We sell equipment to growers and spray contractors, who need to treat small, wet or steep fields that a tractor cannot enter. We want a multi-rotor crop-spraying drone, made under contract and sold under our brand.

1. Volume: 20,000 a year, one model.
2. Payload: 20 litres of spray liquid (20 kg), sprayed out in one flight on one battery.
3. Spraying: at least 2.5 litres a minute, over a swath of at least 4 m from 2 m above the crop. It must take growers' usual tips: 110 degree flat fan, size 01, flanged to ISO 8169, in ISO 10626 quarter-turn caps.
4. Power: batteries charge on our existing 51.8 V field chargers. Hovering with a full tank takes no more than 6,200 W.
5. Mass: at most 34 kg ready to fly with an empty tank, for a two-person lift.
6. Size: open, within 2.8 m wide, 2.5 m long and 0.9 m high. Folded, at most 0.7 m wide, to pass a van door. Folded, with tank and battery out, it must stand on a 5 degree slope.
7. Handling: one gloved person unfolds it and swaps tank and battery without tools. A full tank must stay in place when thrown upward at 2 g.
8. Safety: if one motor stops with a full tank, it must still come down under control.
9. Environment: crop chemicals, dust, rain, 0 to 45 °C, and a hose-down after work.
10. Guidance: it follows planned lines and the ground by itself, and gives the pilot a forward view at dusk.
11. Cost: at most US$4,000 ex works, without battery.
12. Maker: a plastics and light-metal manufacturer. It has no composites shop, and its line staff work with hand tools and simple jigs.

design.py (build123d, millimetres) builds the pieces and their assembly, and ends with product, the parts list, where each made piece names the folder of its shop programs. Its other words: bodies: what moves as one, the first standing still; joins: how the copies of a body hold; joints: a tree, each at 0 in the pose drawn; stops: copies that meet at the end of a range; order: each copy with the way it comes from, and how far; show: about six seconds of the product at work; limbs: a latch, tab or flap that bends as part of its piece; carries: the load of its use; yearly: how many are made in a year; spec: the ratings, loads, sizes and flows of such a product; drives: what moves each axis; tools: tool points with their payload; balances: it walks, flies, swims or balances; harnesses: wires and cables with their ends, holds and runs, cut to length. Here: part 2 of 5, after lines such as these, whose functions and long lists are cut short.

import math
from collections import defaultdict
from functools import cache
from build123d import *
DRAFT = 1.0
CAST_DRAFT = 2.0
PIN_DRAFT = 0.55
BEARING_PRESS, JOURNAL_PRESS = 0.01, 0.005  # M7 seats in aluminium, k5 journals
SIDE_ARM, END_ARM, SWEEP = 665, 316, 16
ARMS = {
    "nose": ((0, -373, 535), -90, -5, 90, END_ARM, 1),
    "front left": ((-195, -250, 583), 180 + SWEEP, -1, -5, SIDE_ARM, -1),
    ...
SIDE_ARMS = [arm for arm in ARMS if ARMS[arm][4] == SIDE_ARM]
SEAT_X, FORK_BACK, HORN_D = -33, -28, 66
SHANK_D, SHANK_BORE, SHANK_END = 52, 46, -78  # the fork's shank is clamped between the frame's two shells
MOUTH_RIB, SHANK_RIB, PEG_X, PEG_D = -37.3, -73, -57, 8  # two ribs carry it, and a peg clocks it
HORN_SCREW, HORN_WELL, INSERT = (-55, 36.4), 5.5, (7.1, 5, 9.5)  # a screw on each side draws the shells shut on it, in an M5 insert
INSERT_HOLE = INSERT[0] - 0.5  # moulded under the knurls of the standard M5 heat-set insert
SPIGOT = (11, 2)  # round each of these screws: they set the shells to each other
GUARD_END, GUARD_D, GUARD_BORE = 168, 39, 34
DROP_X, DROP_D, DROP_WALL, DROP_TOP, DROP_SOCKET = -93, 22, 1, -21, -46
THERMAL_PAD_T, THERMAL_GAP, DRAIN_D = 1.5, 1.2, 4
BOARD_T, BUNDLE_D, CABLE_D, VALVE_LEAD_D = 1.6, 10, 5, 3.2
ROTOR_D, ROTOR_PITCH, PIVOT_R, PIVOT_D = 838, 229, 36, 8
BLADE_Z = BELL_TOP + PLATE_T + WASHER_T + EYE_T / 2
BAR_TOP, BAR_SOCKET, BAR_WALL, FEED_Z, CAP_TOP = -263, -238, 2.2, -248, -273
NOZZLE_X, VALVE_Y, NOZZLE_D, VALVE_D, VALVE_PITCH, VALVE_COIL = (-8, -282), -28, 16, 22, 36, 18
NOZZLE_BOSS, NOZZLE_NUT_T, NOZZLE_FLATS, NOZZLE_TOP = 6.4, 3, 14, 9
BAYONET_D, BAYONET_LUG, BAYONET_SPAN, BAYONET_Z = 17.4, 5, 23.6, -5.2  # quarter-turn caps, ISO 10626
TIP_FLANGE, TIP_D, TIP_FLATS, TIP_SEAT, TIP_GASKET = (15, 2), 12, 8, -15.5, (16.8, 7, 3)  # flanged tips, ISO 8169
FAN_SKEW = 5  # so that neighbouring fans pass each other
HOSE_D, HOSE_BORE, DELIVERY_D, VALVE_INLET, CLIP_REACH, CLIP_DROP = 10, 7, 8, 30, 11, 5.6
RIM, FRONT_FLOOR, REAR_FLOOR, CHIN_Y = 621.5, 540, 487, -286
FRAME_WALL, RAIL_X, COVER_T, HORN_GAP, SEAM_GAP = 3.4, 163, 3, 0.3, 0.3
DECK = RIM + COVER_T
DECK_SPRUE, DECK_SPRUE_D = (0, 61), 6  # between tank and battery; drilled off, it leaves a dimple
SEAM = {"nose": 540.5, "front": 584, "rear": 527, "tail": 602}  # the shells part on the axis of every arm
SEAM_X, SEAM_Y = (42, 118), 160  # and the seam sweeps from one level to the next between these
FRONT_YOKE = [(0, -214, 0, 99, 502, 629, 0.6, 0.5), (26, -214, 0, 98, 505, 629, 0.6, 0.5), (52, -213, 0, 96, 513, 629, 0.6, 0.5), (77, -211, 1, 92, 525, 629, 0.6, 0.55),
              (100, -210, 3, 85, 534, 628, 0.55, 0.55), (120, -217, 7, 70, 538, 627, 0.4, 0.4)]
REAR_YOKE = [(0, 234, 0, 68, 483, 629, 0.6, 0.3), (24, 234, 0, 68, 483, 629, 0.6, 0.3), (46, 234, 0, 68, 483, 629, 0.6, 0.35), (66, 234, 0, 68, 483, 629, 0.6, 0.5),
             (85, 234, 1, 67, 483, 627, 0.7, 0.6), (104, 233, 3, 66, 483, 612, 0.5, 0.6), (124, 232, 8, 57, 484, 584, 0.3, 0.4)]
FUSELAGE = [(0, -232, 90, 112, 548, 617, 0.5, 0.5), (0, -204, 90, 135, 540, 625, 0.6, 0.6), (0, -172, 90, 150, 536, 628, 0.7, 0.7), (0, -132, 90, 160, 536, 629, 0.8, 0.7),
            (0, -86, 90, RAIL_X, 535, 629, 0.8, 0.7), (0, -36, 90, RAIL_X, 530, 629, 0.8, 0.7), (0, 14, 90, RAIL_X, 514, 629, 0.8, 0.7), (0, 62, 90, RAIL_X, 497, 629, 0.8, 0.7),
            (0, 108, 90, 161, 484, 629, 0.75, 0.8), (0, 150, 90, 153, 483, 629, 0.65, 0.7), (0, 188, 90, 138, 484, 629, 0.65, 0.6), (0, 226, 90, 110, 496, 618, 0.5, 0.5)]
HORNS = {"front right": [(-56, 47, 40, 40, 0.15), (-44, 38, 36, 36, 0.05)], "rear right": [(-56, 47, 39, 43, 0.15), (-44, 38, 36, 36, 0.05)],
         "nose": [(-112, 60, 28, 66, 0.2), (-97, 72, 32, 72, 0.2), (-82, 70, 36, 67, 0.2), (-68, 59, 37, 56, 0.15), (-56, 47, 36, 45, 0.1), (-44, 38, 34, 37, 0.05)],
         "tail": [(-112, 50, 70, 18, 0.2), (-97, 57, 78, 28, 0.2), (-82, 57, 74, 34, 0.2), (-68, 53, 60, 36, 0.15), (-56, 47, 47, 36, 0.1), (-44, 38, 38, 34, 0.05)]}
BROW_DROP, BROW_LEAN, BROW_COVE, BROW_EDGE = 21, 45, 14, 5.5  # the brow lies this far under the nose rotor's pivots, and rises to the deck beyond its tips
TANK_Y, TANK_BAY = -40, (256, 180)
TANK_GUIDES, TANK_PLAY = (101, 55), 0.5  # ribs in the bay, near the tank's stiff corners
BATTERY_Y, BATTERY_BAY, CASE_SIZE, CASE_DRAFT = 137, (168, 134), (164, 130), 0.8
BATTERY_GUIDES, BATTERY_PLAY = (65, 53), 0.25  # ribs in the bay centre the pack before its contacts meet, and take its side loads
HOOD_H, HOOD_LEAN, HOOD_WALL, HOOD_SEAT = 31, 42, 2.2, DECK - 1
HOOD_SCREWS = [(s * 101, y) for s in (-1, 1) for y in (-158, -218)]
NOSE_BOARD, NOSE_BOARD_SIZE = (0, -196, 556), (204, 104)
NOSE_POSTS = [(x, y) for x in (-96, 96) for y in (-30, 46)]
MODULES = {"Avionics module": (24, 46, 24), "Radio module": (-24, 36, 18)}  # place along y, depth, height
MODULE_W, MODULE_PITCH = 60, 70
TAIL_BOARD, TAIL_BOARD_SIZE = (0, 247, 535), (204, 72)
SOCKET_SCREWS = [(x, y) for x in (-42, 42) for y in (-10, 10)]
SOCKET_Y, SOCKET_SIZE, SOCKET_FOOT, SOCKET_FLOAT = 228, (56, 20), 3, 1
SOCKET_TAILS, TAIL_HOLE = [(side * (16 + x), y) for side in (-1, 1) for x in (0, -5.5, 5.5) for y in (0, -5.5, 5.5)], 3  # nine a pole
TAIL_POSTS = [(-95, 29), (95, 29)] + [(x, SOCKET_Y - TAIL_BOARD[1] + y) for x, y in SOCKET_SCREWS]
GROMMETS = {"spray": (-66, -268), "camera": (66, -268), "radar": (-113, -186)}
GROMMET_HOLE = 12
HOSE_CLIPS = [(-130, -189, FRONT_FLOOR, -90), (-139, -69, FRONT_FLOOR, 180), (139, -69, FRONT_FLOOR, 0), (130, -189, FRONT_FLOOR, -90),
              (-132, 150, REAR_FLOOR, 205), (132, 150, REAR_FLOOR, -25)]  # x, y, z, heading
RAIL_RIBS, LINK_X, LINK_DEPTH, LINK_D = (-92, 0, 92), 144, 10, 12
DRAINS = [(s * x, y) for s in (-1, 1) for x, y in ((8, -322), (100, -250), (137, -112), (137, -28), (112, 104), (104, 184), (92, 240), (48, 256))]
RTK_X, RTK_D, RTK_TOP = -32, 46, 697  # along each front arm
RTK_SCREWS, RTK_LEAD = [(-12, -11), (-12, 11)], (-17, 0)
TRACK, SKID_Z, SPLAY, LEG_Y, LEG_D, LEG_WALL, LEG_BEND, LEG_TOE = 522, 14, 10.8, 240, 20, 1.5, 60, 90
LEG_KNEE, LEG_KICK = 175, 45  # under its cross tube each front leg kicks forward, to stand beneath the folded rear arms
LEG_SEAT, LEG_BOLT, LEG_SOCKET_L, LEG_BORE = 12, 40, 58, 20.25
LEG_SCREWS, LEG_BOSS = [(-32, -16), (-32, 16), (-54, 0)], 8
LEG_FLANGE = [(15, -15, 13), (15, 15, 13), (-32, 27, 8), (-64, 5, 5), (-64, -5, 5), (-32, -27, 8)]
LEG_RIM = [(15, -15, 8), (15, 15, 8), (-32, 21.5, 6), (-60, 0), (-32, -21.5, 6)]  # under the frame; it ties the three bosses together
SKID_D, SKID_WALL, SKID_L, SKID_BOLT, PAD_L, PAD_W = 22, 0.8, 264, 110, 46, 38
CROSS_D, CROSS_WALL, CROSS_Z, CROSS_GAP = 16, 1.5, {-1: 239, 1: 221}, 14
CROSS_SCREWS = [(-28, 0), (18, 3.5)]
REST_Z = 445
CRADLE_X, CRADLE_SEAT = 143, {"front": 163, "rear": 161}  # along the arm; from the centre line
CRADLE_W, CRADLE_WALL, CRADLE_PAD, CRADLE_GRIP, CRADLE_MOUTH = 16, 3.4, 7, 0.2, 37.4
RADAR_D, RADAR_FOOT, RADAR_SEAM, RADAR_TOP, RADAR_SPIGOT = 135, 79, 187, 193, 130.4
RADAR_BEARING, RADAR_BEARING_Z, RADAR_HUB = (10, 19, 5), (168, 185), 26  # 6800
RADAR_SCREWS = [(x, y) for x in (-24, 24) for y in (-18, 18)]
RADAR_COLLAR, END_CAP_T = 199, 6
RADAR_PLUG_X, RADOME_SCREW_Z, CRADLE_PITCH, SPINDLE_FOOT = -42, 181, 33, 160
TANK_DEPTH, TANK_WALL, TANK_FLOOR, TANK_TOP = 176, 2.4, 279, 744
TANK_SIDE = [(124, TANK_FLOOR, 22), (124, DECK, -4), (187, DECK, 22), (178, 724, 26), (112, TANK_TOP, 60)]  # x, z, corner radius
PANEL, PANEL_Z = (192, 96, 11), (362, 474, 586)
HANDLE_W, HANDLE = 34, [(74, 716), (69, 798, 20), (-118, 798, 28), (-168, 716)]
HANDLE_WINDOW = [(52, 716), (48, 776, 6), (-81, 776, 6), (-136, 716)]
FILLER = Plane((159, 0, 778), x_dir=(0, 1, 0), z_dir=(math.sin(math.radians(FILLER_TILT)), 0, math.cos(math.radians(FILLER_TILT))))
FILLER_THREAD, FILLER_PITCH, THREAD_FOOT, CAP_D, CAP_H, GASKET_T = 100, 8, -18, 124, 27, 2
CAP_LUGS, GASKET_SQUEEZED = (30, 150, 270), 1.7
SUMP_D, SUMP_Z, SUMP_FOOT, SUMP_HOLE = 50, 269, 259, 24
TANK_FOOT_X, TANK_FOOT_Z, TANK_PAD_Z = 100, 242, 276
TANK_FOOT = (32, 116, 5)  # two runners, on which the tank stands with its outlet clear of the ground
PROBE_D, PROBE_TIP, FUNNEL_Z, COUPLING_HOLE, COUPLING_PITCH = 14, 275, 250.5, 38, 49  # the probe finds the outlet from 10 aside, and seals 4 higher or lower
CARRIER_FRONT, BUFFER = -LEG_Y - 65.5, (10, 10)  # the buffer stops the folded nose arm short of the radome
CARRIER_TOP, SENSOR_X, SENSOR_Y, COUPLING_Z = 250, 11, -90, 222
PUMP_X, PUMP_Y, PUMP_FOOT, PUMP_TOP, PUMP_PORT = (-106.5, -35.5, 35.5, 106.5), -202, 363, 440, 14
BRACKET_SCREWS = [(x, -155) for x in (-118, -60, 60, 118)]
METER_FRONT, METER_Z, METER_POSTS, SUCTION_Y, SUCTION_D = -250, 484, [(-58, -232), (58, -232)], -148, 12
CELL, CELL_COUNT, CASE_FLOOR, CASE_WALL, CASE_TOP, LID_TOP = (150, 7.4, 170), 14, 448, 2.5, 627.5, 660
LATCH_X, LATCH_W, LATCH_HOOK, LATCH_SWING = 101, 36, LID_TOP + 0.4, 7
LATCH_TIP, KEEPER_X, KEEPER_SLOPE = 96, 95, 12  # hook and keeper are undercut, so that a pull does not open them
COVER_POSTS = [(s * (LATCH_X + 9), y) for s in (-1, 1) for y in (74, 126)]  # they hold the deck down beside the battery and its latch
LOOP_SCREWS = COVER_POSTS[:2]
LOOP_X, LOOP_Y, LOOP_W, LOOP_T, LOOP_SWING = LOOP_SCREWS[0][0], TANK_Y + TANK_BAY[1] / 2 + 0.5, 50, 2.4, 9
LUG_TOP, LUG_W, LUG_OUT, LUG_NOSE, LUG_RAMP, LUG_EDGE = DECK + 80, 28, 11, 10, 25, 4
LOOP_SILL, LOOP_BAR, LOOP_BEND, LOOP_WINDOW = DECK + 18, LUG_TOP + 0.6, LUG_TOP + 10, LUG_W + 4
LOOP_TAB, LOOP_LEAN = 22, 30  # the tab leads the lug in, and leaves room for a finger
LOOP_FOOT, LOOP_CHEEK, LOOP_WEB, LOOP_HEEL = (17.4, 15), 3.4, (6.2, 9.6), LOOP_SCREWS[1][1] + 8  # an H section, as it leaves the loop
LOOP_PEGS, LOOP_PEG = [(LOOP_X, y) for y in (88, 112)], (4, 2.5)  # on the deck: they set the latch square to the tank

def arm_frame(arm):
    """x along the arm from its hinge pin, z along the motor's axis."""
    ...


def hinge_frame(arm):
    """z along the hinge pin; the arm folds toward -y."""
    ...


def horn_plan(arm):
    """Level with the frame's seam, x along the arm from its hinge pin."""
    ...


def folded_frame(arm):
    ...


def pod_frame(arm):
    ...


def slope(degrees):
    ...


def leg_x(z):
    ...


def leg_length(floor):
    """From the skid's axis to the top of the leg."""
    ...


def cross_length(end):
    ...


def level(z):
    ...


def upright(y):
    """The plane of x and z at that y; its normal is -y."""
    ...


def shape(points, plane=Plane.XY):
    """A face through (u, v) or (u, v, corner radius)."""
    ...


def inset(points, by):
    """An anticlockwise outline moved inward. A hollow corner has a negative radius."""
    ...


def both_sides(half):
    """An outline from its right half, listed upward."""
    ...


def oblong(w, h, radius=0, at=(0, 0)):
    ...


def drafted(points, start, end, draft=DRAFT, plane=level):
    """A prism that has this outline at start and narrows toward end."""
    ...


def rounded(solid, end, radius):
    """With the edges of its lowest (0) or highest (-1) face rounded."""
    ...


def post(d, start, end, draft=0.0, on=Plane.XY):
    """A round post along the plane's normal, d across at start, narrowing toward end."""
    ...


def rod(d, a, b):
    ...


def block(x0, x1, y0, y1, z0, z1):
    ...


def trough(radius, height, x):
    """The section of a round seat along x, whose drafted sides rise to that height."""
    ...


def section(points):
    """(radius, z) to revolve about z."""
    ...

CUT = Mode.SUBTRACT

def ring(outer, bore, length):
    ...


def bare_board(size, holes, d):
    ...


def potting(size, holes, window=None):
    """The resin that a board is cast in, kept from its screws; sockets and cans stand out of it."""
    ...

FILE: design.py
def make_nozzle_bar(drilled=True):
    (outer, inner), boss = NOZZLE_X, BAR_TOP - NOZZLE_BOSS
    plan = [(inner, -7), (DROP_X, -10), (outer, -7), (outer, 7), (DROP_X, 10), (inner, 7)]
    keel = [(inner - 20, BAR_TOP + 1), (inner - 20, boss), (inner + 16, boss), (inner + 34, BAR_TOP - 18), (DROP_X, BAR_TOP - 22),
            (outer - 30, BAR_TOP - 18), (outer - 16, boss), (outer + 20, boss), (outer + 20, BAR_TOP + 1)]
    with BuildPart() as bar:
        add(drafted(plan, BAR_TOP, BAR_TOP - 23, 0.7))
        add(rounded(drafted(inset(plan, BAR_WALL + 0.4), BAR_TOP - BAR_WALL, BAR_TOP - 24, -0.7), -1, 1.2), mode=CUT)
        extrude(shape(keel, upright(-20)), 40, dir=(0, 1, 0), mode=Mode.INTERSECT)
        add(drafted([(DROP_X - 24, VALVE_Y - 14, 12), (DROP_X + 24, VALVE_Y - 14, 12), (DROP_X + 24, 15, 14), (DROP_X - 24, 15, 14)], BAR_TOP, BAR_TOP - 3.5))
        with Locations(*[(x, 0) for x in NOZZLE_X]):
            add(post(NOZZLE_D + 6.5, BAR_TOP, boss, DRAFT))
            add(Rot(0, 0, FAN_SKEW) * (post(NOZZLE_D + 0.5, boss, BAR_TOP, DRAFT) & drafted(oblong(NOZZLE_FLATS + 0.4, 20), boss, BAR_TOP)), mode=CUT)
        with Locations((DROP_X, 0)):
            add(post(DROP_D + 6.5, BAR_TOP, BAR_SOCKET, DRAFT))
            add(post(DROP_D + 0.55, BAR_SOCKET, BAR_TOP, PIN_DRAFT), mode=CUT)
            add(post(11, BAR_TOP, BAR_TOP - 4, 2), mode=CUT)
            if drilled:
                add(rod(3.2, (-20, 0, BAR_SOCKET - 10), (20, 0, BAR_SOCKET - 10)), mode=CUT)
        with Locations((DROP_X, VALVE_Y)):
            add(post(VALVE_D + 0.8, BAR_TOP, BAR_TOP - 4, 2), mode=CUT)
            with GridLocations(VALVE_PITCH, 0, 2, 1):
                add(post(3.4, BAR_TOP, BAR_TOP - 4), mode=CUT)
    return bar.part


def cap_bore(less=0.0):
    """Close on the body at the tip's seat, and opening toward the mouth, as a lead-in and for the mould's blades to shut on."""
    lean = 3
    return post(BAYONET_D + 0.25 - less - 2 * TIP_SEAT * slope(lean), 0, TIP_SEAT - 3, lean)


def lug_ways():
    """The room that each lug turns through; its roof is the ramp that draws the cap up."""
    sector = Solid.revolve(section([(7, 0), (BAYONET_SPAN / 2 + 0.3, 0), (BAYONET_SPAN / 2 + 0.6, TIP_SEAT - 3), (7, TIP_SEAT - 3)]).rotate(Axis.Z, -30), 150, Axis.Z)
    room = (sector & drafted(oblong(32, 32, 0, (12, 12)), TIP_SEAT - 3, 0, 3)) - Rot(0, 0, -135) * cap_bore(0.6)
    room = room.split(Plane(Pos(0, 0, BAYONET_Z + BAYONET_LUG / 2 - 0.35) * Rot(0, -9, 0)), Keep.BOTTOM)
    return [room, Rot(0, 0, 180) * room]


def make_nozzle_cap():
    foot, rim = TIP_SEAT - 2.5, BAYONET_SPAN / 2 + 2.2
    with BuildPart() as cap:
        add(post(2 * rim, 0, foot, 0.7))
        with PolarLocations(rim + 0.7, 6):  # wings
            add(drafted(oblong(3, 3.2, 0.9), 0, -14, 2))
        add(cap_bore().split(level(TIP_SEAT), Keep.TOP), mode=CUT)
        add(lug_ways(), mode=CUT)
        add(drafted(oblong(BAYONET_SPAN + 0.4, BAYONET_LUG + 0.4), 0, -2.5) & post(BAYONET_SPAN + 0.5, 0, -3), mode=CUT)  # where the lugs go in
        add(rod(BAYONET_LUG, (0, -BAYONET_SPAN / 2 - 0.1, BAYONET_Z), (0, BAYONET_SPAN / 2 + 0.1, BAYONET_Z)), mode=CUT)  # and where they click home
        add(post(TIP_D + 0.3, foot, TIP_SEAT) & drafted(oblong(20, TIP_FLATS + 0.25), TIP_SEAT, foot), mode=CUT)  # keys the tip
    return cap.part


def feed_length(x):
    """The hose from the valve to the nozzle at x."""
    return round(math.hypot(x - DROP_X, VALVE_Y) - 26)


def make_short_feed_hose():
    return ring(HOSE_D, HOSE_BORE, feed_length(NOZZLE_X[0]))


def make_long_feed_hose():
    return ring(HOSE_D, HOSE_BORE, feed_length(NOZZLE_X[1]))


def make_pump_hose():
    return ring(HOSE_D, HOSE_BORE, METER_Z - PUMP_TOP - 2)


# ---------------------------------------------------------------- centre frame and covers

def ease(value, start, end):
    share = min(max((value - start) / (end - start), 0), 1)
    return share * share * (3 - 2 * share)


def seam_z(x, y):
    """The height at which the frame's shells meet."""
    if abs(y) <= SEAM_Y:
        return SEAM["front"] + (SEAM["rear"] - SEAM["front"]) * ease(y, -SEAM_Y, SEAM_Y)
    middle, side = (SEAM["nose"], SEAM["front"]) if y < 0 else (SEAM["tail"], SEAM["rear"])
    return middle + (side - middle) * ease(abs(x), *SEAM_X)


def under_steps(steps, plane):
    """The face under a line that eases from each (place, height) to the next."""
    with BuildLine() as outline:
        for (a, low), (b, high) in zip(steps, steps[1:]):
            Line((a, low), (b, high)) if low == high else Bezier((a, low), ((2 * a + b) / 3, low), ((a + 2 * b) / 3, high), (b, high))
        Polyline(steps[-1], (steps[-1][0], 400), (steps[0][0], 400), steps[0])
    return plane * Face(outline.wire())


@cache
def under_seam():
    nose, front, rear, tail = SEAM.values()
    inner, outer = SEAM_X
    dip = Solid.extrude(under_steps([(-250, front), (-outer, front), (-inner, nose), (inner, nose), (outer, front), (250, front)], upright(-400)), (0, 200, 0))
    with BuildPart() as room:
        extrude(under_steps([(-400, front), (-SEAM_Y, front), (SEAM_Y, rear), (400, rear)], Plane.YZ), 240, both=True)
        add(Solid.extrude(shape([(-400, nose - 5), (CHIN_Y - 10, nose - 5), (CHIN_Y + 30, front + 5), (-400, front + 5)], Plane.YZ.offset(-150)), (300, 0, 0)) - dip, mode=CUT)
        extrude(under_steps([(-outer, rear), (-inner, tail), (inner, tail), (outer, rear)], upright(400)), 130, dir=(0, -1, 0))
    return room.part


def oval(plane, half, foot, crown, above, below):
    """The twelve corners round a smooth section that is widest on its plane's x axis."""
    def quarter(height, full):
        shoulder, flank = 0.732 + 0.24 * full, 0.268 * (1 + min(above, below)) * min(crown, -foot)
        return [(half, math.copysign(flank, height)), (shoulder * half, shoulder * height), ((0.268 + 0.6 * full) * half, height)]

    return [plane.from_local_coords(corner) for corner in both_sides(quarter(foot, below)[::-1] + quarter(crown, above))]


def flowing(ovals, wall=0.0):
    """A loft through ovals, less a wall; it is left open at both ends."""
    rims = []
    for k, corners in enumerate(ovals):
        before, after = ovals[max(k - 1, 0)], ovals[min(k + 1, len(ovals) - 1)]
        ahead = (corners[3] - corners[0]).cross(corners[6] - corners[0]).normalized()
        points = []
        for i, corner in enumerate(corners):
            outward = ((corners[(i + 1) % 12] - corner).normalized() + (corner - corners[i - 1]).normalized()).cross(after[i] - before[i]).normalized()
            if corners in (before, after):
                outward = (outward - ahead * outward.dot(ahead)) / (1 - outward.dot(ahead) ** 2) + ahead * (-0.2 if k else 0.2)
            points.append(corner - outward * wall)
        rims.append(Wire([Edge.make_bspline(points[-1:] + points[:-1], range(13), 2, periodic=True)]))
    return Solid.make_loft(rims)


def frame_oval(x, y, heading, half, foot, crown, above, below, seam):
    plane = Plane(Pos(x, y, seam) * Rot(0, 0, heading) * Plane.YZ.location)
    return oval(plane, half, foot - seam, crown - seam, above, below)


def horn_mouth(arm):
    return Plane(arm_frame(arm) * Plane.YZ.offset(SEAT_X - HORN_GAP).location)


def horn_ovals(arm):
    ovals = []
    for along, half, under, over, full in HORNS[arm]:
        x, y, z = (arm_frame(arm) * Pos(along, 0)).position
        ovals.append(frame_oval(x, y, ARMS[arm][1], half, z - under, z + over, full, full, horn_plan(arm).position.Z))
    return ovals + [oval(horn_mouth(arm), HORN_D / 2, -HORN_D / 2, HORN_D / 2, 0, 0)]


def with_left_half(ovals):
    """From ovals that start on the centre line and run to the right."""
    return [[Vector(-p.X, p.Y, p.Z) for p in corners] for corners in ovals[:0:-1]] + ovals


def yoke_ovals(arm, rows):
    """From the mouth of one side arm to that of its twin."""
    ovals = [frame_oval(x, y, math.copysign(heading, y), half, *rest, seam_z(x - half * math.sin(math.radians(heading)), y)) for x, y, heading, half, *rest in rows]
    return with_left_half(ovals + horn_ovals(arm))


def tank_bay(wall=0.0, top=DECK + 1):
    return drafted(inset(oblong(*TANK_BAY, 14, (0, TANK_Y)), -wall), top, REAR_FLOOR - 3, -0.8)


def battery_bay(wall=0.0, top=DECK + 1):
    """It narrows downward as the pack does, and its wall thickens."""
    share = wall / FRAME_WALL
    return drafted(inset(oblong(*BATTERY_BAY, 7, (0, BATTERY_Y)), -1.7 * share), top, REAR_FLOOR - 3, CASE_DRAFT - share * (CASE_DRAFT + 0.52))


def guide_ribs():
    x, y = TANK_GUIDES
    side, face = TANK_SIDE[0][0] - y * slope(DRAFT) + TANK_PLAY, TANK_DEPTH / 2 + TANK_PLAY
    plans = [plan for i in (-1, 1) for j in (-1, 1) for plan in (oblong(7.4, 3.6, 0, (i * (side + 3.7), TANK_Y + j * y)), oblong(3.6, 4.4, 0, (i * x, TANK_Y + j * (face + 2.2))))]
    ribs = [drafted(plan, RIM, FRONT_FLOOR + 1, 0.52) for plan in plans]
    (x, y), (width, depth) = BATTERY_GUIDES, BATTERY_BAY
    plans = [plan for i in (-1, 1) for plan in (oblong(width, 2, 0, (0, BATTERY_Y + i * y)), oblong(2, depth, 0, (i * x, BATTERY_Y)))]
    pack = drafted(inset(oblong(*CASE_SIZE, 0, (0, BATTERY_Y)), -BATTERY_PLAY), CASE_TOP, CASE_FLOOR, CASE_DRAFT)
    return ribs + [rib for plan in plans for rib in ((drafted(plan, RIM, REAR_FLOOR - 1, -0.52) & over_keel()) - pack).solids()]


def over_keel(wall=0.0, deck=700):
    """The side view: the chin under the nose arm, the two floors, and the deck."""
    keel = [(-400, 480), (CHIN_Y - 4, 480), (CHIN_Y, FRONT_FLOOR, -2), (-52, FRONT_FLOOR, -60), (106, REAR_FLOOR, 60), (400, REAR_FLOOR), (400, deck + wall), (-400, deck + wall)]
    return Solid.extrude(shape(inset(keel, wall), Plane.YZ.offset(-200)), (400, 0, 0))


def bay_wall(bay, size, y):
    """Still solid, and coved into an apron of the floor round it."""
    inside = over_keel(FRAME_WALL - 0.5)
    with BuildPart() as wall:
        add(drafted(inset(oblong(*size, 4, (0, y)), -7), RIM, REAR_FLOOR, -PIN_DRAFT) & over_keel(FRAME_WALL - 1))
        add(over_keel(FRAME_WALL), mode=CUT)
        add(bay(FRAME_WALL) & over_keel(0, RIM))
        foot = wall.edges(Select.NEW).filter_by(lambda edge: edge.bounding_box().max.Z < FRONT_FLOOR + 5 and inside.is_inside(edge @ 0.5))
        fillet(foot, FRAME_WALL / 2)
    return wall.part


def over_brow(wall=0.0):
    """The room in which the nose rotor's blades flap."""
    floor, tip, rise = BLADE_Z - BROW_DROP, ROTOR_D / 2, 2 * BROW_DROP
    side = [(END_ARM, floor), (tip, floor, BROW_COVE), (tip + rise * slope(BROW_LEAN), floor + rise), (END_ARM, floor + rise)]
    return pod_frame("nose") * Solid.revolve(section(inset(side, -wall)), 360, Axis.Z)


@cache
def frame_skin(wall=0.0):
    """Both shells as one solid, less a wall: a yoke through each pair of side arms, the fuselage between them, and a horn at each end."""
    side_view = over_keel(wall, DECK - wall * COVER_T / FRAME_WALL)
    with BuildPart() as skin:
        add(flowing([frame_oval(*row, seam_z(RAIL_X, row[1])) for row in FUSELAGE], wall) & side_view)
        for arm, rows in (("front right", FRONT_YOKE), ("rear right", REAR_YOKE)):
            add(flowing(yoke_ovals(arm, rows), wall) & side_view)
        add(flowing(horn_ovals("nose"), wall) & side_view)
        add(flowing(horn_ovals("tail"), wall))
        add(over_brow(wall), mode=CUT)
        fillet(skin.edges(Select.NEW), BROW_EDGE - wall)
    return skin.part


def leg_screws():
    return [(side * (leg_x(floor) + x), end * LEG_Y + y, floor) for side in (-1, 1) for end, floor in ((-1, FRONT_FLOOR), (1, REAR_FLOOR)) for x, y in LEG_SCREWS]


def nose_board_holes():
    return NOSE_POSTS + [(x, y) for y, _, _ in MODULES.values() for x in (-MODULE_PITCH / 2, MODULE_PITCH / 2)]


def horn_screws():
    """On the seam, on both sides of every shank; y points at the horn's wall."""
    x, y = HORN_SCREW
    return [horn_plan(arm) * Pos(x, side * y) * Rot(0, 0, 90 - 125 * side) for arm in ARMS for side in (-1, 1)]


def horn_ribs(way):
    """In the lower (-1) or upper (1) shell: the two ribs that carry each shank. The outer one stands back where the mouth leans toward it."""
    ribs = []
    for arm, (_, _, rise, *_) in ARMS.items():
        lean = max(0, way * 30 * slope(rise))
        ribs += [horn_plan(arm) * drafted(plan, -3 * way, 118 * way, -PIN_DRAFT) for plan in (oblong(16, 92, 0, (MOUTH_RIB - lean + 8, 0)), oblong(2.4, 72, 1, (SHANK_RIB, 0)))]
    return ribs


def horn_boss(way, d):
    return drafted(oblong(d, d + 14, d / 2 - 0.5, (0, 7)), -3 * way, 90 * way, -PIN_DRAFT)


def shank_seats(way):
    """In the lower (-1) or upper (1) shell."""
    return [arm_frame(arm) * Rot(90 + 90 * way, 0, 0) * Solid.extrude(trough(SHANK_D / 2, 5, SHANK_END - 1), (SEAT_X - SHANK_END + 1, 0, 0)) for arm in ARMS]


def peg_place(arm):
    """Where the lowest of the shank's holes leaves it."""
    mouths = [(hinge_frame(arm) * Rot(turn, 0, 0) * Pos(PEG_X, 0, SHANK_D / 2)).position for turn in (0, 90, 180)]
    return Pos(min(mouths, key=lambda p: p.Z)) * Rot(0, 0, ARMS[arm][1])


def cradle_seat(arm):
    """On the frame's flank beside the folded arm; x outward."""
    x, y, z = (folded_frame(arm) * Pos(CRADLE_X, 0)).position
    side, lean = math.copysign(1, x), math.copysign(DRAFT, seam_z(x, y) - z)
    return Pos(side * CRADLE_SEAT[arm.split()[0]], y, z) * Rot(0, 0, 90 - 90 * side) * Rot(0, lean, 0)


def cradle_pad(arm, inside=False):
    """A flat seat on the curved wall, for the cradle or for its nut; it runs on to the seam."""
    way = 1 if arm.startswith("front") else -1
    end = way * (30 if inside else 10.4)
    side = shape([(0, end), (0, -30 * way), (0.6 - CRADLE_PAD, -30 * way), (-0.45 - CRADLE_PAD, end)], upright(-20))
    return cradle_seat(arm) * (Solid.extrude(side, (0, 40, 0)) & drafted(oblong(40, CRADLE_W + 5), -30 * way, end, -DRAFT if inside else DRAFT))

def leg_seat(arm):
    """A rim under the horn, on which the leg's socket stands."""
    x, y, _ = ARMS[arm][0]
    floor, side = FRONT_FLOOR if y < 0 else REAR_FLOOR, math.copysign(1, x)
    at = Pos(side * leg_x(floor), math.copysign(LEG_Y, y), floor) * Rot(0, 0, 90 - 90 * side)
    ends = [horn_plan(arm) * drafted(oblong(100, 100, 0, (SEAT_X - 51 - wall, 0)), 0, -50, draft) for wall, draft in ((0, 2), (5, -DRAFT))]
    return (at * drafted(LEG_RIM, 0, 24, -2) & ends[0]) - (at * drafted(inset(LEG_RIM, 2.8), 0, 24, PIN_DRAFT) & ends[1])


def link_place(side, y):
    return side * LINK_X, y, seam_z(LINK_X, y) - LINK_DEPTH


def frame_moulding():
    """The lower shell, with the walls of the two bays."""
    front, rear = FRONT_FLOOR + FRAME_WALL, REAR_FLOOR + FRAME_WALL
    notch = Solid.extrude(shape(both_sides([(LINK_D / 2, -LINK_D / 2, 5.8), (LINK_D / 2 + 0.3, LINK_DEPTH + 3)]), upright(-5)), (0, 10, 0))
    clips, pegs = [clip[:3] for clip in HOSE_CLIPS], [peg_place(arm) for arm in ARMS]
    with BuildPart() as frame:
        add(frame_skin())
        add([leg_seat(arm) for arm in SIDE_ARMS] + [Pos(at) * post(12, 0, FRAME_WALL + 6, -10) for at in clips])
        add([cradle_pad(arm) for arm in ("rear left", "rear right")])
        add(under_seam(), mode=Mode.INTERSECT)
        with BuildPart(mode=CUT):
            add(frame_skin(FRAME_WALL))
            add(horn_ribs(-1) + [cradle_pad(arm, inside=True) for arm in ("rear left", "rear right")], mode=CUT)
            with Locations(*horn_screws()):
                add(horn_boss(-1, 13) - post(INSERT_HOLE - 0.1, 3, -32, PIN_DRAFT), mode=CUT)
            with Locations(*pegs):
                add(post(PEG_D + 1.6, 2, -80, -PIN_DRAFT) - post(PEG_D / 2, 2, -22, PIN_DRAFT), mode=CUT)
            for y in RAIL_RIBS:  # bulkheads, notched to grip the power links
                add(drafted(oblong(340, 2, 0, (0, y)), seam_z(0, y) + 2, REAR_FLOOR, -0.52) - [Pos(link_place(side, y)) * notch for side in (-1, 1)], mode=CUT)
            add([drafted(oblong(200 if y < -250 else 260, 2.4, 0, (0, y)), front - 0.5, front + 6) for y in (-172, -208, -252)], mode=CUT)  # floor ribs
            add([drafted(oblong(2.4, 134, 0, (x, -199)), front - 0.5, front + 5.5) for x in (-80, -16, 16, 80)], mode=CUT)
            add([drafted(oblong(210 if y < LEG_Y else 160, 2.2, 0, (0, y)), rear - 0.5, rear + 16, 0.8) for y in (218, 268)], mode=CUT)
            add([drafted(oblong(2.2, 50, 0, (x, 243)), rear - 0.5, rear + 14, 0.8) for x in (-66, 0, 66)], mode=CUT)
            with Locations(*[(x, TAIL_BOARD[1] + y) for x, y in TAIL_POSTS]):
                add(post(12, rear - 0.5, TAIL_BOARD[2], 2.8), mode=CUT)
            with Locations(*clips):
                add(post(7.6, FRAME_WALL - 0.5, FRAME_WALL + 8, DRAFT), mode=CUT)
        add([bay_wall(tank_bay, TANK_BAY, TANK_Y), bay_wall(battery_bay, BATTERY_BAY, BATTERY_Y)])
        add([tank_bay(), battery_bay()], mode=CUT)
        add(guide_ribs())
        with Locations(*[(x, NOSE_BOARD[1] + y) for x, y in nose_board_holes()]):
            add(post(7.8, front - 0.5, NOSE_BOARD[2], DRAFT))
            add(post(2.9, NOSE_BOARD[2], front - 0.4, PIN_DRAFT), mode=CUT)
        with Locations(*[(x, TAIL_BOARD[1] + y) for x, y in TAIL_POSTS]):  # posts, cored from below
            add(post(12, rear - 0.5, TAIL_BOARD[2], 2.8).split(level(SEAM["rear"] - 1)))
            add(post(7.4, REAR_FLOOR, TAIL_BOARD[2] - 15, 2.8), mode=CUT)
            add(post(2.9, TAIL_BOARD[2], TAIL_BOARD[2] - 12.5, PIN_DRAFT), mode=CUT)
        add([Pos(at) * post(8.4, RIM, REAR_FLOOR, -3) & over_keel(FRAME_WALL / 2) for at in COVER_POSTS])
        with Locations(*COVER_POSTS):
            add(post(4.6, RIM - 13, REAR_FLOOR, -3), mode=CUT)
            add(post(2.9, RIM, RIM - 10.8, PIN_DRAFT), mode=CUT)
        with Locations(*leg_screws()):
            add(post(13, 0, 5, -DRAFT) + post(13 + 10 * slope(DRAFT), 5, 13, DRAFT))
        add(shank_seats(-1), mode=CUT)
        with Locations(*pegs):
            add(post(PEG_D + 0.4, -2, 3, 9) - post(PEG_D / 2 + 0.4, 3, -2, PIN_DRAFT))
        with Locations(*leg_screws()):
            add(post(INSERT_HOLE, 0, INSERT[2] + 0.8, PIN_DRAFT), mode=CUT)
        with Locations(*horn_screws()):
            add(post(SPIGOT[0], 0, SPIGOT[1], 10))
            add(post(INSERT_HOLE, SPIGOT[1], -12, PIN_DRAFT), mode=CUT)
        with Locations(*DRAINS):
            add(post(DRAIN_D, REAR_FLOOR - 1, front + 8), mode=CUT)
        with Locations(*clips):
            add(post(2.8, 0, FRAME_WALL + 5.7), mode=CUT)
        with Locations(*BRACKET_SCREWS, *METER_POSTS):
            add(post(4.5, FRONT_FLOOR, front + 1), mode=CUT)
        with Locations(*GROMMETS.values()):
            add(post(GROMMET_HOLE, FRONT_FLOOR, front + 1), mode=CUT)
    return frame.part


def cradle_holes(end):
    return [cradle_seat(f"{end} {hand}") * post(4.2, 1, -CRADLE_PAD - 2, on=Plane.YZ) for hand in ("left", "right")]


def make_centre_frame():
    with BuildPart() as frame:
        add(frame_moulding())
        add(cradle_holes("rear"), mode=CUT)
    return frame.part


def cradle_reach(end):
    """From the seat to the folded arm's axis."""
    arm = f"{end} right"
    return round((cradle_seat(arm).inverse() * folded_frame(arm) * Pos(CRADLE_X, 0)).position.X, 1)


def arm_cradle(end, drilled=True):
    """Its foot on x = 0, for an arm along z. It is stiff: the arm's rubber guard gives as it passes the mouth."""
    reach, bore, half = cradle_reach(end), GUARD_D / 2 - CRADLE_GRIP, CRADLE_W / 2
    stem = [(0, -10, 2), (reach, -20), (reach, 20), (0, 10, 2)]
    lip = reach + math.sqrt(bore ** 2 - CRADLE_MOUTH ** 2 / 4)
    with BuildPart() as cradle:
        add(drafted(stem, 0, half, PIN_DRAFT))
        add(drafted(inset(stem, CRADLE_WALL), 0, half, -PIN_DRAFT), mode=CUT)
        with Locations((reach, 0)):
            add(post(2 * (bore + CRADLE_WALL + 0.6), 0, half, PIN_DRAFT))
            add(post(2 * bore, 0, half, -4), mode=CUT)
        add(drafted([(lip, -CRADLE_MOUTH / 2), (lip + 20, -CRADLE_MOUTH / 2 - 11), (lip + 20, CRADLE_MOUTH / 2 + 11), (lip, CRADLE_MOUTH / 2), (reach, 0)], 0, half, -4), mode=CUT)
        add(drafted(oblong(40, 60, 0, (lip + 23.5, 0)), 0, half, -PIN_DRAFT), mode=CUT)
        mirror(about=Plane.XY)
        if drilled:
            add([post(4.3, -1, reach, on=Plane.YZ), post(8, CRADLE_WALL + 3, reach, on=Plane.YZ)], mode=CUT)
    return cradle.part


def make_front_arm_cradle():
    return arm_cradle("front")


def make_rear_arm_cradle():
    return arm_cradle("rear")


NOSE_HOOD = both_sides([(70, -255, 26), (118, -236, 22), (118, -138, 20)])
NOSE_HATCH = both_sides([(66, -246, 18), (90, -236, 14), (90, -146, 12)])


def hood(wall=0.0):
    """The nose cover as a solid, less a wall."""
    below, lean = 3 if wall else 0, slope(HOOD_LEAN)
    with BuildPart() as skin:
        feet, crown = inset(NOSE_HOOD, wall * 1.2 - below * lean), inset(NOSE_HOOD, wall * 1.2 + (HOOD_H - wall) * lean)
        loft([shape(feet, level(DECK - below)), shape([(x, y, foot[2]) for (x, y, _), foot in zip(crown, feet)], level(DECK + HOOD_H - wall))], ruled=True)
        fillet(skin.edges().group_by(Axis.Z)[-1], 9 - wall)
    return skin.part


def make_nose_cover():
    with BuildPart() as cover:
        add(hood())
        add(hood(HOOD_WALL), mode=CUT)
        add([Pos(at) * post(11.6, HOOD_SEAT, DECK + HOOD_H, -DRAFT) & hood(HOOD_WALL / 2) for at in HOOD_SCREWS])  # screw wells, whose feet stand in recesses of the deck
        with Locations(*HOOD_SCREWS):
            add([post(7.8, HOOD_SEAT + HOOD_WALL, DECK + HOOD_H, -DRAFT), post(3.8, HOOD_SEAT, DECK + HOOD_WALL)], mode=CUT)
        with Locations((0, NOSE_BOARD[1])), GridLocations(14, 0, 7, 1):  # stiffening beads
            add(drafted(oblong(5, 46, 2.2), DECK + HOOD_H - 0.5, DECK + HOOD_H + 1, 48))
        add(drafted(oblong(9, 2, 0, (0, NOSE_HOOD[2][1] - 0.9)), DECK, DECK + 1.4))  # the gate's pad
    return cover.part


def keeper_rise(x):
    return (x - KEEPER_X) * slope(KEEPER_SLOPE)


def latch_solid(side):
    """From its side view; it narrows upward, as the blade of the mould under its hook does."""
    return Solid.extrude(shape(side, upright(BATTERY_Y - LATCH_W)), (0, 2 * LATCH_W, 0)) & drafted(oblong(300, LATCH_W + 2, 0, (0, BATTERY_Y)), RIM, 700, 3.2)


def under_latch():
    """The window and the room under the latch's hook."""
    return latch_solid([(KEEPER_X - 2.4, RIM), (LATCH_X + 0.4, RIM), (LATCH_X, LATCH_HOOK + keeper_rise(LATCH_X)), (KEEPER_X, LATCH_HOOK)])


def rtk_place(arm):
    return horn_plan(arm) * Pos(RTK_X, 0, DECK - SEAM["front"])


def plinth_cone(arm, depth, more=0):
    return rtk_place(arm) * post(RTK_D + 0.6 + 2 * more, 0, -depth, -3)


def under_plinth(arm):
    return (rtk_place(arm) * Pos(0, 0, -3.6) * Rot(0, -DRAFT, 0) * block(-40, 40, -40, 40, -60, 0)).split(horn_mouth(arm))


def rtk_plinth(arm):
    """It stands on the horn, and reaches out over the fork."""
    return plinth_cone(arm, 26) - under_plinth(arm)


def plinth_room(arm, more=0):
    return rtk_place(arm) * post(RTK_D - 4.4 + 2 * more, -COVER_T, -26, -3) & horn_plan(arm) * block(-99, MOUTH_RIB + 2, -30, 30, 0, 50)


def flare_way(arm):
    """A rising fork leans over the upper shell's mouth, which is hollowed to come down past it."""
    rim = Face(Wire.make_circle(HORN_D / 2 + 0.5, horn_mouth(arm)))
    return Solid.extrude(rim, Plane(horn_plan(arm) * Rot(0, -PIN_DRAFT, 0)).z_dir * -HORN_D)


def make_deck_cover(drilled=True):
    """The frame's upper shell: screwed down, it closes the yokes and rails into boxes, and clamps the forks."""
    fronts = ("front left", "front right")
    with BuildPart() as cover:
        add(frame_skin())
        add([build(arm) for arm in fronts for build in (rtk_plinth, cradle_pad)])
        add(Pos(0, 0, SEAM_GAP) * under_seam(), mode=CUT)
        with BuildPart(mode=CUT):
            add(frame_skin(FRAME_WALL))
            add([plinth_room(arm) for arm in fronts])
            add(horn_ribs(1) + [at * horn_boss(1, 15.6) for at in horn_screws()] + [cradle_pad(arm, inside=True) for arm in fronts], mode=CUT)
            add([rtk_place(arm) * drafted(oblong(10, 8, 0, (SHANK_RIB - RTK_X, 0)), -20, -COVER_T - 2, 5) for arm in fronts])  # for the antenna's lead
        add(shank_seats(1) + [flare_way(arm) for arm in ARMS if ARMS[arm][2] > 0], mode=CUT)
        with Locations(*horn_screws()):
            add(post(SPIGOT[0] + 0.7, -0.5, SPIGOT[1] + 0.3, 10), mode=CUT)
            add(post(5.5, 0, HORN_WELL + 1, -DRAFT), mode=CUT)
            add(post(10, HORN_WELL, 70, -DRAFT), mode=CUT)
        add(drafted(oblong(TANK_BAY[0] + 1, TANK_BAY[1] + 1, 14.5, (0, TANK_Y)), RIM - 1, DECK + 1, -3), mode=CUT)
        add(drafted(oblong(BATTERY_BAY[0] + 1, BATTERY_BAY[1] + 1, 7.5, (0, BATTERY_Y)), RIM - 1, DECK + 1, -3), mode=CUT)
        add(drafted(inset(oblong(*SOCKET_SIZE, 3, (0, SOCKET_Y)), -0.5), RIM - 1, DECK + 1, -3), mode=CUT)
        add(drafted(NOSE_HATCH, RIM - 1, DECK + 1, -3), mode=CUT)
        with Locations(*HOOD_SCREWS):
            add([post(17, RIM + 1, RIM - 1, 30), post(7.8, RIM, HOOD_SEAT - 10.5, DRAFT)])
            add([post(12, HOOD_SEAT, DECK + 1, -15), post(2.9, HOOD_SEAT, HOOD_SEAT - 8.5, PIN_DRAFT)], mode=CUT)
        with Locations(*[rtk_place(arm) for arm in fronts]):
            add([Pos(at) * post(3.4, 0, -COVER_T) for at in RTK_SCREWS] + [Pos(RTK_LEAD) * post(5, 0, -COVER_T)], mode=CUT)
        # the battery's latch: one hand pushes it aside while the other lifts
        latch = [(LATCH_TIP, DECK), (LATCH_X + 2.7, DECK), (LATCH_X + 1.9, LATCH_HOOK + 16), (LATCH_X + 0.5, LATCH_HOOK + 16), (LATCH_TIP, LATCH_HOOK + 1.2)]
        add(latch_solid(latch))
        add(under_latch(), mode=CUT)
        with Locations(*COVER_POSTS):
            add(post(3.8, RIM, DECK), mode=CUT)
        with Locations(*LOOP_PEGS):
            add(post(LOOP_PEG[0], DECK, DECK + LOOP_PEG[1], 10))
        add(Pos(DECK_SPRUE) * post(12, RIM + 0.5, RIM - 1, 60))
        if drilled:
            add([*cradle_holes("front"), Pos(DECK_SPRUE) * post(DECK_SPRUE_D, DECK, DECK - 1.75, 59)], mode=CUT)
    return cover.part


def make_distribution_board():
    return bare_board(NOSE_BOARD_SIZE, nose_board_holes(), 3.8)


def make_distribution_potting():
    return potting(NOSE_BOARD_SIZE, nose_board_holes())


def make_power_potting():
    return potting(TAIL_BOARD_SIZE, TAIL_POSTS, Pos(0, SOCKET_Y - TAIL_BOARD[1]) * drafted(inset(socket_foot(), -0.1), BOARD_T, 6, 0))


def socket_foot():
    return oblong(2 * SOCKET_SCREWS[-1][0] + 10, 2 * SOCKET_SCREWS[-1][1] + 10, 4)


def make_power_board():
    with BuildPart() as board:
        add(bare_board(TAIL_BOARD_SIZE, TAIL_POSTS, 3.8))
        with Locations((0, SOCKET_Y - TAIL_BOARD[1])), Locations(*SOCKET_TAILS):
            add(post(TAIL_HOLE, 0, BOARD_T), mode=CUT)
    return board.part


# ---------------------------------------------------------------- landing gear

SOCKET_FACE = Plane(Rot(0, SPLAY, 0))  # the frame's underside, seen from a leg that stands along z


def make_leg_socket(drilled=True):
    with BuildPart() as socket:
        add(drafted(LEG_FLANGE, 14, -10, CAST_DRAFT))
        split(bisect_by=SOCKET_FACE.offset(-3.5), keep=Keep.TOP)
        add(post(29, 4, -LEG_SOCKET_L, 1.2))
        for x, y in LEG_SCREWS:
            at = SOCKET_FACE.from_local_coords((x, y, -4))
            add((Pos(at.X, at.Y) * post(13, 14, -10, CAST_DRAFT)).split(SOCKET_FACE.offset(-LEG_BOSS), Keep.TOP))
        loft([shape(oblong(34, 4, 0, (-27, 0)), level(8)), shape(oblong(3, 2.2, 0, (-12.2, 0)), level(-26))], ruled=True)
        split(bisect_by=SOCKET_FACE, keep=Keep.BOTTOM)
        add(post(LEG_D - 0.4, -LEG_SOCKET_L, 6, 1.5), mode=CUT)
        if drilled:
            revolve(section([(0, -LEG_SOCKET_L), (LEG_BORE / 2, -LEG_SOCKET_L), (LEG_BORE / 2, -LEG_SEAT), (0, 0.3 * LEG_BORE - LEG_SEAT)]), Axis.Z, mode=CUT)
            add(rod(5.2, (0, -20, -LEG_BOLT), (0, 20, -LEG_BOLT)), mode=CUT)
            with Locations(SOCKET_FACE), Locations(*LEG_SCREWS):
                add(post(5.3, 0, -LEG_BOSS), mode=CUT)
    return socket.part


def leg(floor):
    """Upright along z over the origin; the toe runs along +y."""
    top, toe = leg_length(floor), LEG_Y - LEG_TOE
    corners = [(0, 0, LEG_KNEE), (0, -LEG_KNEE * slope(LEG_KICK), 0)] if floor == FRONT_FLOOR else [(0, 0, 0)]
    with BuildPart() as piece:
        with BuildLine():
            FilletPolyline((0, 0, top), *corners, (0, toe, 0), radius=LEG_BEND)
        with BuildSketch(level(top)):
            Circle(LEG_D / 2)
            Circle(LEG_D / 2 - LEG_WALL, mode=CUT)
        sweep()
        add(rod(5.2, (0, -20, top + LEG_SEAT - LEG_BOLT), (0, 20, top + LEG_SEAT - LEG_BOLT)), mode=CUT)
        add(rod(4.2, (-20, LEG_Y - SKID_BOLT, 0), (20, LEG_Y - SKID_BOLT, 0)), mode=CUT)
        if floor == FRONT_FLOOR:
            with Locations((0, 0, leg_length(REST_Z) + LEG_SEAT - 9)):
                add(rod(3.2, (0, -20, 0), (0, 20, 0)), mode=CUT)
    return piece.part


def make_front_leg():
    return leg(FRONT_FLOOR)


def make_rear_leg():
    return leg(REAR_FLOOR)


def drilled_tube(d, wall, length, pitch, middle=False):
    """Along x about the origin, with a cross hole along y near each end, and perhaps one along z in the middle."""
    with BuildPart() as tube:
        with BuildSketch(Plane.YZ):
            Circle(d / 2)
            Circle(d / 2 - wall, mode=CUT)
        extrude(amount=length / 2, both=True)
        with Locations(Plane.XZ), GridLocations(pitch, 0, 2, 1):
            Cylinder(2.1, 2 * d, mode=CUT)
        if middle:
            Cylinder(2.1, 2 * d, mode=CUT)
    return tube.part


def make_skid():
    return drilled_tube(SKID_D, SKID_WALL, SKID_L, 2 * SKID_BOLT)


def cross_pitch(end):
    return 2 * (leg_x(CROSS_Z[end]) + CROSS_SCREWS[0][0])


def make_front_cross_tube():
    return drilled_tube(CROSS_D, CROSS_WALL, cross_length(-1), cross_pitch(-1))


def make_rear_cross_tube():
    return drilled_tube(CROSS_D, CROSS_WALL, cross_length(1), cross_pitch(1), middle=True)


def make_skid_pad():
    outline = both_sides([(PAD_W / 2 - 0.5, -SKID_Z, 6), (PAD_W / 2, 0), (PAD_W / 2 - 0.5, SKID_Z, 6)])
    with BuildPart() as pad:
        extrude(shape(inset(outline, 1.5)), PAD_L)
        for z in range(3, PAD_L - 4, 11):  # treads
            extrude(shape(outline, level(z)), 7)
        add(post(LEG_D - 0.5, 0, PAD_L), mode=CUT)
    return pad.part


LEG_PLANE = Plane(Rot(0, -SPLAY, 0))  # square to a right-hand leg


def make_cross_clamp():
    """The half that lies toward -y on a right-hand leg; the origin is where the tubes' axes meet."""
    with BuildPart() as half:
        revolve(shape([(0, -17), (LEG_D / 2, -17), (LEG_D / 2 + 3.2, -16), (LEG_D / 2 + 3.2, 16), (LEG_D / 2, 17), (0, 17)], Plane(Rot(0, -SPLAY, 0) * Plane.XZ.location)), Axis((0, 0, 0), LEG_PLANE.z_dir))
        revolve(shape([(0, 0), (0, CROSS_D / 2 + 3), (-39, CROSS_D / 2 + 3), (-40, CROSS_D / 2), (-40, 0)]), Axis.X)
        add(drafted(oblong(14, 15, 5, CROSS_SCREWS[1]), 0, -4.5, 2, upright))
        with Locations(Plane.XZ), Locations(CROSS_SCREWS[0]):
            add(post(11, 8, CROSS_D / 2 + 3.5, 5))
        split(bisect_by=upright(-0.4), keep=Keep.TOP)
        add(post(LEG_D, -30, 30, on=LEG_PLANE), mode=CUT)
        add(post(CROSS_D, -45, 0, on=Plane.YZ), mode=CUT)
        with Locations(Plane.XZ), Locations(*CROSS_SCREWS):
            add(post(4.3, 0, 15), mode=CUT)
    return half.part


def make_cross_clamp_mate():
    with BuildPart() as half:
        add(make_cross_clamp())
        mirror(about=Plane.XZ, mode=Mode.REPLACE)
    return half.part


def make_arm_rest(drilled=True):
    """A collar on the front leg, along z, with the shelf that stops the folded rear arm."""
    with BuildPart() as rest:
        add(post(LEG_D + 7, 0, -16, DRAFT))
        add(drafted(oblong(32, 18, 5, (20, 0)), 0, -3.2))
        for y in (-6, 6):
            add(drafted(oblong(26, 2.4, 0, (21, y)), -3, -9))
        add(post(LEG_D + 0.4, 0, -16, PIN_DRAFT), mode=CUT)
        if drilled:
            add(rod(3.2, (0, -20, -9), (0, 20, -9)), mode=CUT)
    return rest.part


# ---------------------------------------------------------------- radar

def make_radome(drilled=True):
    rim, foot = RADAR_D / 2, RADAR_D / 2 - 3.5
    with BuildPart() as radome:
        revolve(section([(0, RADAR_FOOT), (foot, RADAR_FOOT + 2, 12), (rim, RADAR_SEAM), (rim - 2, RADAR_SEAM), (foot - 1.95, RADAR_FOOT + 4, 10), (0, RADAR_FOOT + 2)]), Axis.Z)
        if drilled:
            with PolarLocations(0, 3, 90):
                add(rod(3.4, (rim - 4, 0, RADOME_SCREW_Z), (rim + 1, 0, RADOME_SCREW_Z)), mode=CUT)
    return radome.part


def make_radar_base(drilled=True):
    rim, spigot, hub, bore = RADAR_D / 2, RADAR_SPIGOT / 2, RADAR_HUB / 2 - 0.02, (RADAR_BEARING[1] - BEARING_PRESS) / 2
    low, high, under = RADAR_BEARING_Z[0], RADAR_BEARING_Z[1], RADAR_TOP - 2.2
    with BuildPart() as base:
        revolve(section([(bore + 0.4, RADAR_COLLAR), (bore + 3, RADAR_COLLAR), (bore + 3.3, RADAR_TOP), (rim - 14, RADAR_TOP),
                         (rim - 0.1, RADAR_SEAM + 2), (rim, RADAR_SEAM), (spigot + 0.2, RADAR_SEAM), (spigot - 0.15, RADAR_SEAM - 10.5),
                         (spigot - 3.6, RADAR_SEAM - 10.5), (spigot - 4, RADAR_SEAM + 1.4, 1), (rim - 14, under), (hub + 2.5, under, 1), (hub + 2, low + 8), (hub, low + 8), (hub, low + 0.4), (hub - 0.4, low),
                         (bore + 0.4, low), (bore, low + 0.4), (bore, low + 5), (bore - 0.9, low + 5), (bore - 1.1, (low + 5 + high) / 2),
                         (bore - 0.9, high), (bore, high), (bore, RADAR_COLLAR - 0.4)]), Axis.Z)
        with Locations(*RADAR_SCREWS):
            add(post(9, under + 0.5, RADAR_TOP - 7, 3))
            if drilled:
                add(post(4, RADAR_TOP - 7, RADAR_TOP), mode=CUT)
        with Locations((RADAR_PLUG_X, 0)):
            add(post(10.4, RADAR_TOP, under - 1, 2), mode=CUT)
        if drilled:
            with PolarLocations(0, 3, 90):
                add(rod(3, (spigot - 6, 0, RADOME_SCREW_Z), (spigot + 1, 0, RADOME_SCREW_Z)), mode=CUT)
    return base.part


def make_radar_bracket():
    top = CROSS_Z[-1] - 0.4
    tower = oblong(34, 52, 5)
    with BuildPart() as bracket:
        add(drafted(oblong(60, 56, 6), RADAR_TOP, RADAR_TOP + 3.2))
        add(drafted(tower, RADAR_TOP + 3, top))
        fillet(bracket.edges(Select.NEW), 1.4)
        with BuildPart(mode=CUT):
            add(rounded(drafted(inset(tower, 2.8), RADAR_TOP, top - 3.4), -1, 1.3))
            add(rod(CROSS_D + 6, (-20, 0, CROSS_Z[-1]), (20, 0, CROSS_Z[-1])), mode=CUT)
        add(rod(CROSS_D, (-20, 0, CROSS_Z[-1]), (20, 0, CROSS_Z[-1])), mode=CUT)
        with GridLocations(0, CRADLE_PITCH, 1, 2):
            add(post(7.8, top - 3, top - 14, DRAFT))
            add(post(3, top - 14, top, PIN_DRAFT), mode=CUT)
        with Locations(*RADAR_SCREWS):
            add(post(4.4, RADAR_TOP, RADAR_TOP + 4), mode=CUT)
    return bracket.part


CARRIER = both_sides([(10.5, CARRIER_FRONT, 5), (17, -LEG_Y - 26, 20), (17, -190, -40), (25, -110, 40), (25, 0, 40), (14, LEG_Y + 16, 5)])
CARRIER_FEET = [z + 0.4 for z in CROSS_Z.values()]


def under_carrier():
    front, rear = CARRIER_FEET
    side = shape([(-400, front), (-212, front), (-150, rear), (400, rear), (400, 100), (-400, 100)], Plane.YZ.offset(-100))
    return Solid.extrude(side, (200, 0, 0)) + [rod(CROSS_D, (-100, end * LEG_Y, z), (100, end * LEG_Y, z)) for end, z in CROSS_Z.items()]


def make_outlet_carrier():  # spans both cross tubes, caps the radar's clamp and carries the tank's coupling
    (front, foot), under = CARRIER_FEET, CARRIER_TOP - 2.8
    with BuildPart() as carrier:
        add(drafted(CARRIER, foot, CARRIER_TOP))
        add(rounded(drafted(inset(CARRIER, 2.8), foot, under), -1, 1.4), mode=CUT)
        with Locations((0, -LEG_Y)), GridLocations(0, CRADLE_PITCH, 1, 2):
            add(post(8.4, under, front, DRAFT))
            add(post(4, front, CARRIER_TOP, PIN_DRAFT), mode=CUT)
        with Locations((0, LEG_Y)):
            add(post(10, under, foot + 3, DRAFT))
            add(post(4.9, foot, CARRIER_TOP, PIN_DRAFT), mode=CUT)
        add(under_carrier(), mode=CUT)
        add(drafted(oblong(22, 58, 9, (0, -138)), under - 1, CARRIER_TOP + 1, 2), mode=CUT)  # the suction hose
        with Locations((0, TANK_Y)):
            add(post(COUPLING_HOLE, under - 1, CARRIER_TOP, DRAFT), mode=CUT)
            with GridLocations(0, COUPLING_PITCH, 1, 2):
                add(post(3.4, under, CARRIER_TOP), mode=CUT)
        with Locations((SENSOR_X, SENSOR_Y)):
            add(post(8.3, under, CARRIER_TOP), mode=CUT)
    return carrier.part


# ---------------------------------------------------------------- tank

def helical(points, start, degrees):
    """A section (radius, z) carried along the filler's helix, from that angle on."""
    turn = Edge.make_helix(FILLER_PITCH, FILLER_PITCH * degrees / 360, FILLER_THREAD / 2)
    return Pos(0, 0, THREAD_FOOT + FILLER_PITCH * start / 360) * Rot(0, 0, start) * Solid.sweep(section(points), Wire([turn]), is_frenet=True)


def half_handle(wall):
    depth = wall - HANDLE_W / 2
    with BuildPart() as handle:
        add(drafted(inset(HANDLE + [(*p[:2], *[-r for r in p[2:]]) for p in reversed(HANDLE_WINDOW)], wall), 0, depth, DRAFT, upright))
        fillet([edge for edge in handle.edges().group_by(Axis.Y)[0] if edge.center().Z > TANK_TOP], 9 - wall)
    return handle.part


def tank_lug(wall):
    """The latch bears on its top, and is pushed back by the ramp under it as the tank goes in."""
    nose, deep = TANK_DEPTH / 2 + LUG_OUT, 2 * LUG_OUT
    tip, draft = LUG_TOP - LUG_OUT * slope(DRAFT), deep * slope(DRAFT)
    side = [(nose - deep, tip - LUG_NOSE - deep / slope(LUG_RAMP)), (nose, tip - LUG_NOSE), (nose, tip), (nose - deep, tip + draft)]
    plan = both_sides([(LUG_W / 2, nose - deep), (LUG_W / 2 - draft, nose)])
    with BuildPart() as lug:
        extrude(shape(inset(side, wall), Plane.YZ.offset(LOOP_X)), LUG_W, both=True)
        extrude(Pos(LOOP_X, 0) * shape(inset(plan, wall), level(LUG_TOP)), LUG_TOP - DECK, both=True, mode=Mode.INTERSECT)
        fillet(lug.edges() - lug.edges().group_by(Axis.Y)[0], LUG_EDGE - wall)
    return lug.part


def tank_skin(wall=0.0):
    """The tank as a solid, less a wall; y = 0 is its parting plane."""
    half, side = TANK_DEPTH / 2 - wall, inset(both_sides(TANK_SIDE), wall)
    with BuildPart() as skin:
        add(drafted(side, 0, -half, DRAFT, upright))
        fillet(skin.edges().group_by(Axis.Y)[0], 17 - wall)
        for z in PANEL_Z:  # sunk panels keep a full tank from bulging tight in its bay
            add(drafted(inset(oblong(*PANEL[:2], 26, (0, z)), -0.41 * wall), -half - 1, PANEL[2] - half, 45, upright), mode=CUT)
        add(half_handle(wall))
        fillet([edge for edge in skin.edges(Select.NEW) if edge.center().Y < -0.1], 2 + wall)
        for side_x, x in ((-1, -TANK_FOOT_X), (1, TANK_FOOT_X)):  # pads for the feet
            inner, outer = x - side_x * (TANK_FOOT[0] / 2 + 3), x + side_x * (TANK_FOOT[0] / 2 + 5)
            outline = [(inner, TANK_PAD_Z, 6), (outer, TANK_PAD_Z, 5), (outer, TANK_PAD_Z + 24), (inner - side_x * 30, TANK_PAD_Z + 24)][::side_x]
            pad = drafted(inset(outline, wall), 0, -TANK_FOOT[1] / 2 - 12, DRAFT, upright)
            add(pad.split(Plane(Pos(0, -TANK_FOOT[1] / 2 - 1, TANK_PAD_Z) * Rot(-55, 0, 0)).offset(wall), Keep.TOP))
        mirror(about=Plane.XZ)
        add(tank_lug(wall))
        fillet(skin.edges(Select.NEW), 1 + wall)
        add(post(FILLER_THREAD - 2 * wall, -85, -GASKET_SQUEEZED + (5 if wall else 0), on=FILLER))
        fillet(skin.edges(Select.NEW), 2 + wall)
        if not wall:
            neck = FILLER_THREAD / 2
            add(FILLER * helical([(neck - 0.6, -1.9), (neck + 2, -0.6), (neck + 2, 0.4), (neck - 0.6, 0.9)], -340, 870))  # the lowest turn lifts the lugs as the cap is undone
        stub = SUMP_D / 2 - wall
        revolve(section([(0, SUMP_Z + wall), (stub, SUMP_Z + wall, 5 - wall), (stub, TANK_FLOOR + 15), (0, TANK_FLOOR + 15)]).rotate(Axis.Z, 90), Axis.Z)
        fillet(skin.edges(Select.NEW), 2 + wall)
    return skin.part


def make_tank():
    with BuildPart() as tank:
        add(tank_skin())
        add(tank_skin(TANK_WALL), mode=CUT)
        add(post(SUMP_HOLE, SUMP_Z - 1, SUMP_Z + 6), mode=CUT)
    return tank.part


def over_foot():
    """What lies above the face of a drafted pad."""
    rise = TANK_PAD_Z + 100 * slope(DRAFT)
    return Solid.extrude(shape([(0, TANK_PAD_Z), (100, rise), (100, 400), (-100, 400), (-100, rise)], Plane.YZ.offset(-100)), (200, 0, 0))


def make_tank_foot():
    """Hot-plate welded to its pad."""
    plan = oblong(*TANK_FOOT)
    with BuildPart() as foot:
        add(drafted(plan, TANK_FLOOR, TANK_FOOT_Z))
        fillet(foot.edges().group_by(Axis.Z)[0], 3)
        with GridLocations(0, (TANK_FOOT[1] - 3) / 3, 1, 3):
            add(drafted(oblong(TANK_FOOT[0] - 5, (TANK_FOOT[1] - 9) / 3, 2.5), TANK_FLOOR, TANK_FOOT_Z + 3), mode=CUT)
        add(over_foot(), mode=CUT)
    return foot.part

def loop_side(back=0.0):
    """The latch's side view, upward along its front or that far behind it: y, z, corner radius."""
    sin, cos = math.sin(math.radians(LOOP_LEAN)), math.cos(math.radians(LOOP_LEAN))
    return [(LOOP_Y + back, DECK - 30), (LOOP_Y + back, LOOP_BEND - back * slope(LOOP_LEAN / 2), 8 - back),
            (LOOP_Y + LOOP_TAB * sin + back * cos, LOOP_BEND + LOOP_TAB * cos - back * sin, back / 2)]


def loop_window():
    return drafted(oblong(LOOP_WINDOW, LOOP_BAR - LOOP_SILL, 2, (0, (LOOP_BAR + LOOP_SILL) / 2)), LOOP_Y, LOOP_Y + LOOP_T, DRAFT, upright)


def loop_seat(y):
    """The top of the foot's web, which is drafted toward its heel."""
    return DECK + LOOP_WEB[1] - (y - LOOP_Y) * slope(PIN_DRAFT)


def loop_hollow():
    """Under the foot's web, round a boss for each screw and peg."""
    length, web = LOOP_HEEL - LOOP_Y - 2 * LOOP_T, DECK + LOOP_WEB[0]
    with BuildPart() as hollow:
        add(rounded(drafted(oblong(LOOP_FOOT[0] - 2 * LOOP_CHEEK, length, 1.6, (0, (LOOP_Y + LOOP_HEEL) / 2)), DECK, web), -1, LOOP_T / 2))
        with Locations(*[(0, y) for _, y in LOOP_SCREWS + LOOP_PEGS]):
            add(post(7.4, web, DECK, DRAFT), mode=CUT)
    return hollow.part


def loop_holes():
    return ([Pos(0, y) * post(4, DECK, DECK + LOOP_WEB[1], PIN_DRAFT) for _, y in LOOP_SCREWS]
            + [Pos(0, y) * post(LOOP_PEG[0] + 0.3, DECK, DECK + LOOP_WEB[0], PIN_DRAFT) for _, y in LOOP_PEGS])


def make_tank_latch():
    """The lug pulls on the loop in its own plane, and so does not open it. One finger draws the tab back while the other hand lifts."""
    half, top, tip = LOOP_FOOT[0] / 2, DECK + LOOP_FOOT[1], loop_side()[-1][1]
    channel = both_sides([(half, DECK - 5), (half, top, 1.2), (half - LOOP_CHEEK, top, 1.2), (half - LOOP_CHEEK, DECK + LOOP_WEB[1], -1.4)])
    front = both_sides([(LOOP_W / 2, DECK - 10), (LOOP_W / 2, LOOP_BEND, 12), (LUG_W / 2, tip + 1, 5)])
    with BuildPart() as latch:
        extrude(shape(loop_side(LOOP_T) + loop_side()[::-1], Plane.YZ), LOOP_W, both=True)
        add(drafted(front, LOOP_Y, LOOP_Y + LOOP_TAB, DRAFT, upright), mode=Mode.INTERSECT)
        add(drafted(channel, LOOP_Y, LOOP_HEEL, PIN_DRAFT, upright))
        fillet(latch.edges(Select.NEW).filter_by_position(Axis.Y, LOOP_Y + 1, LOOP_HEEL), LOOP_T / 2)
        split(bisect_by=level(DECK), keep=Keep.TOP)
        add([loop_window(), loop_hollow(), *loop_holes()], mode=CUT)
    return latch.part
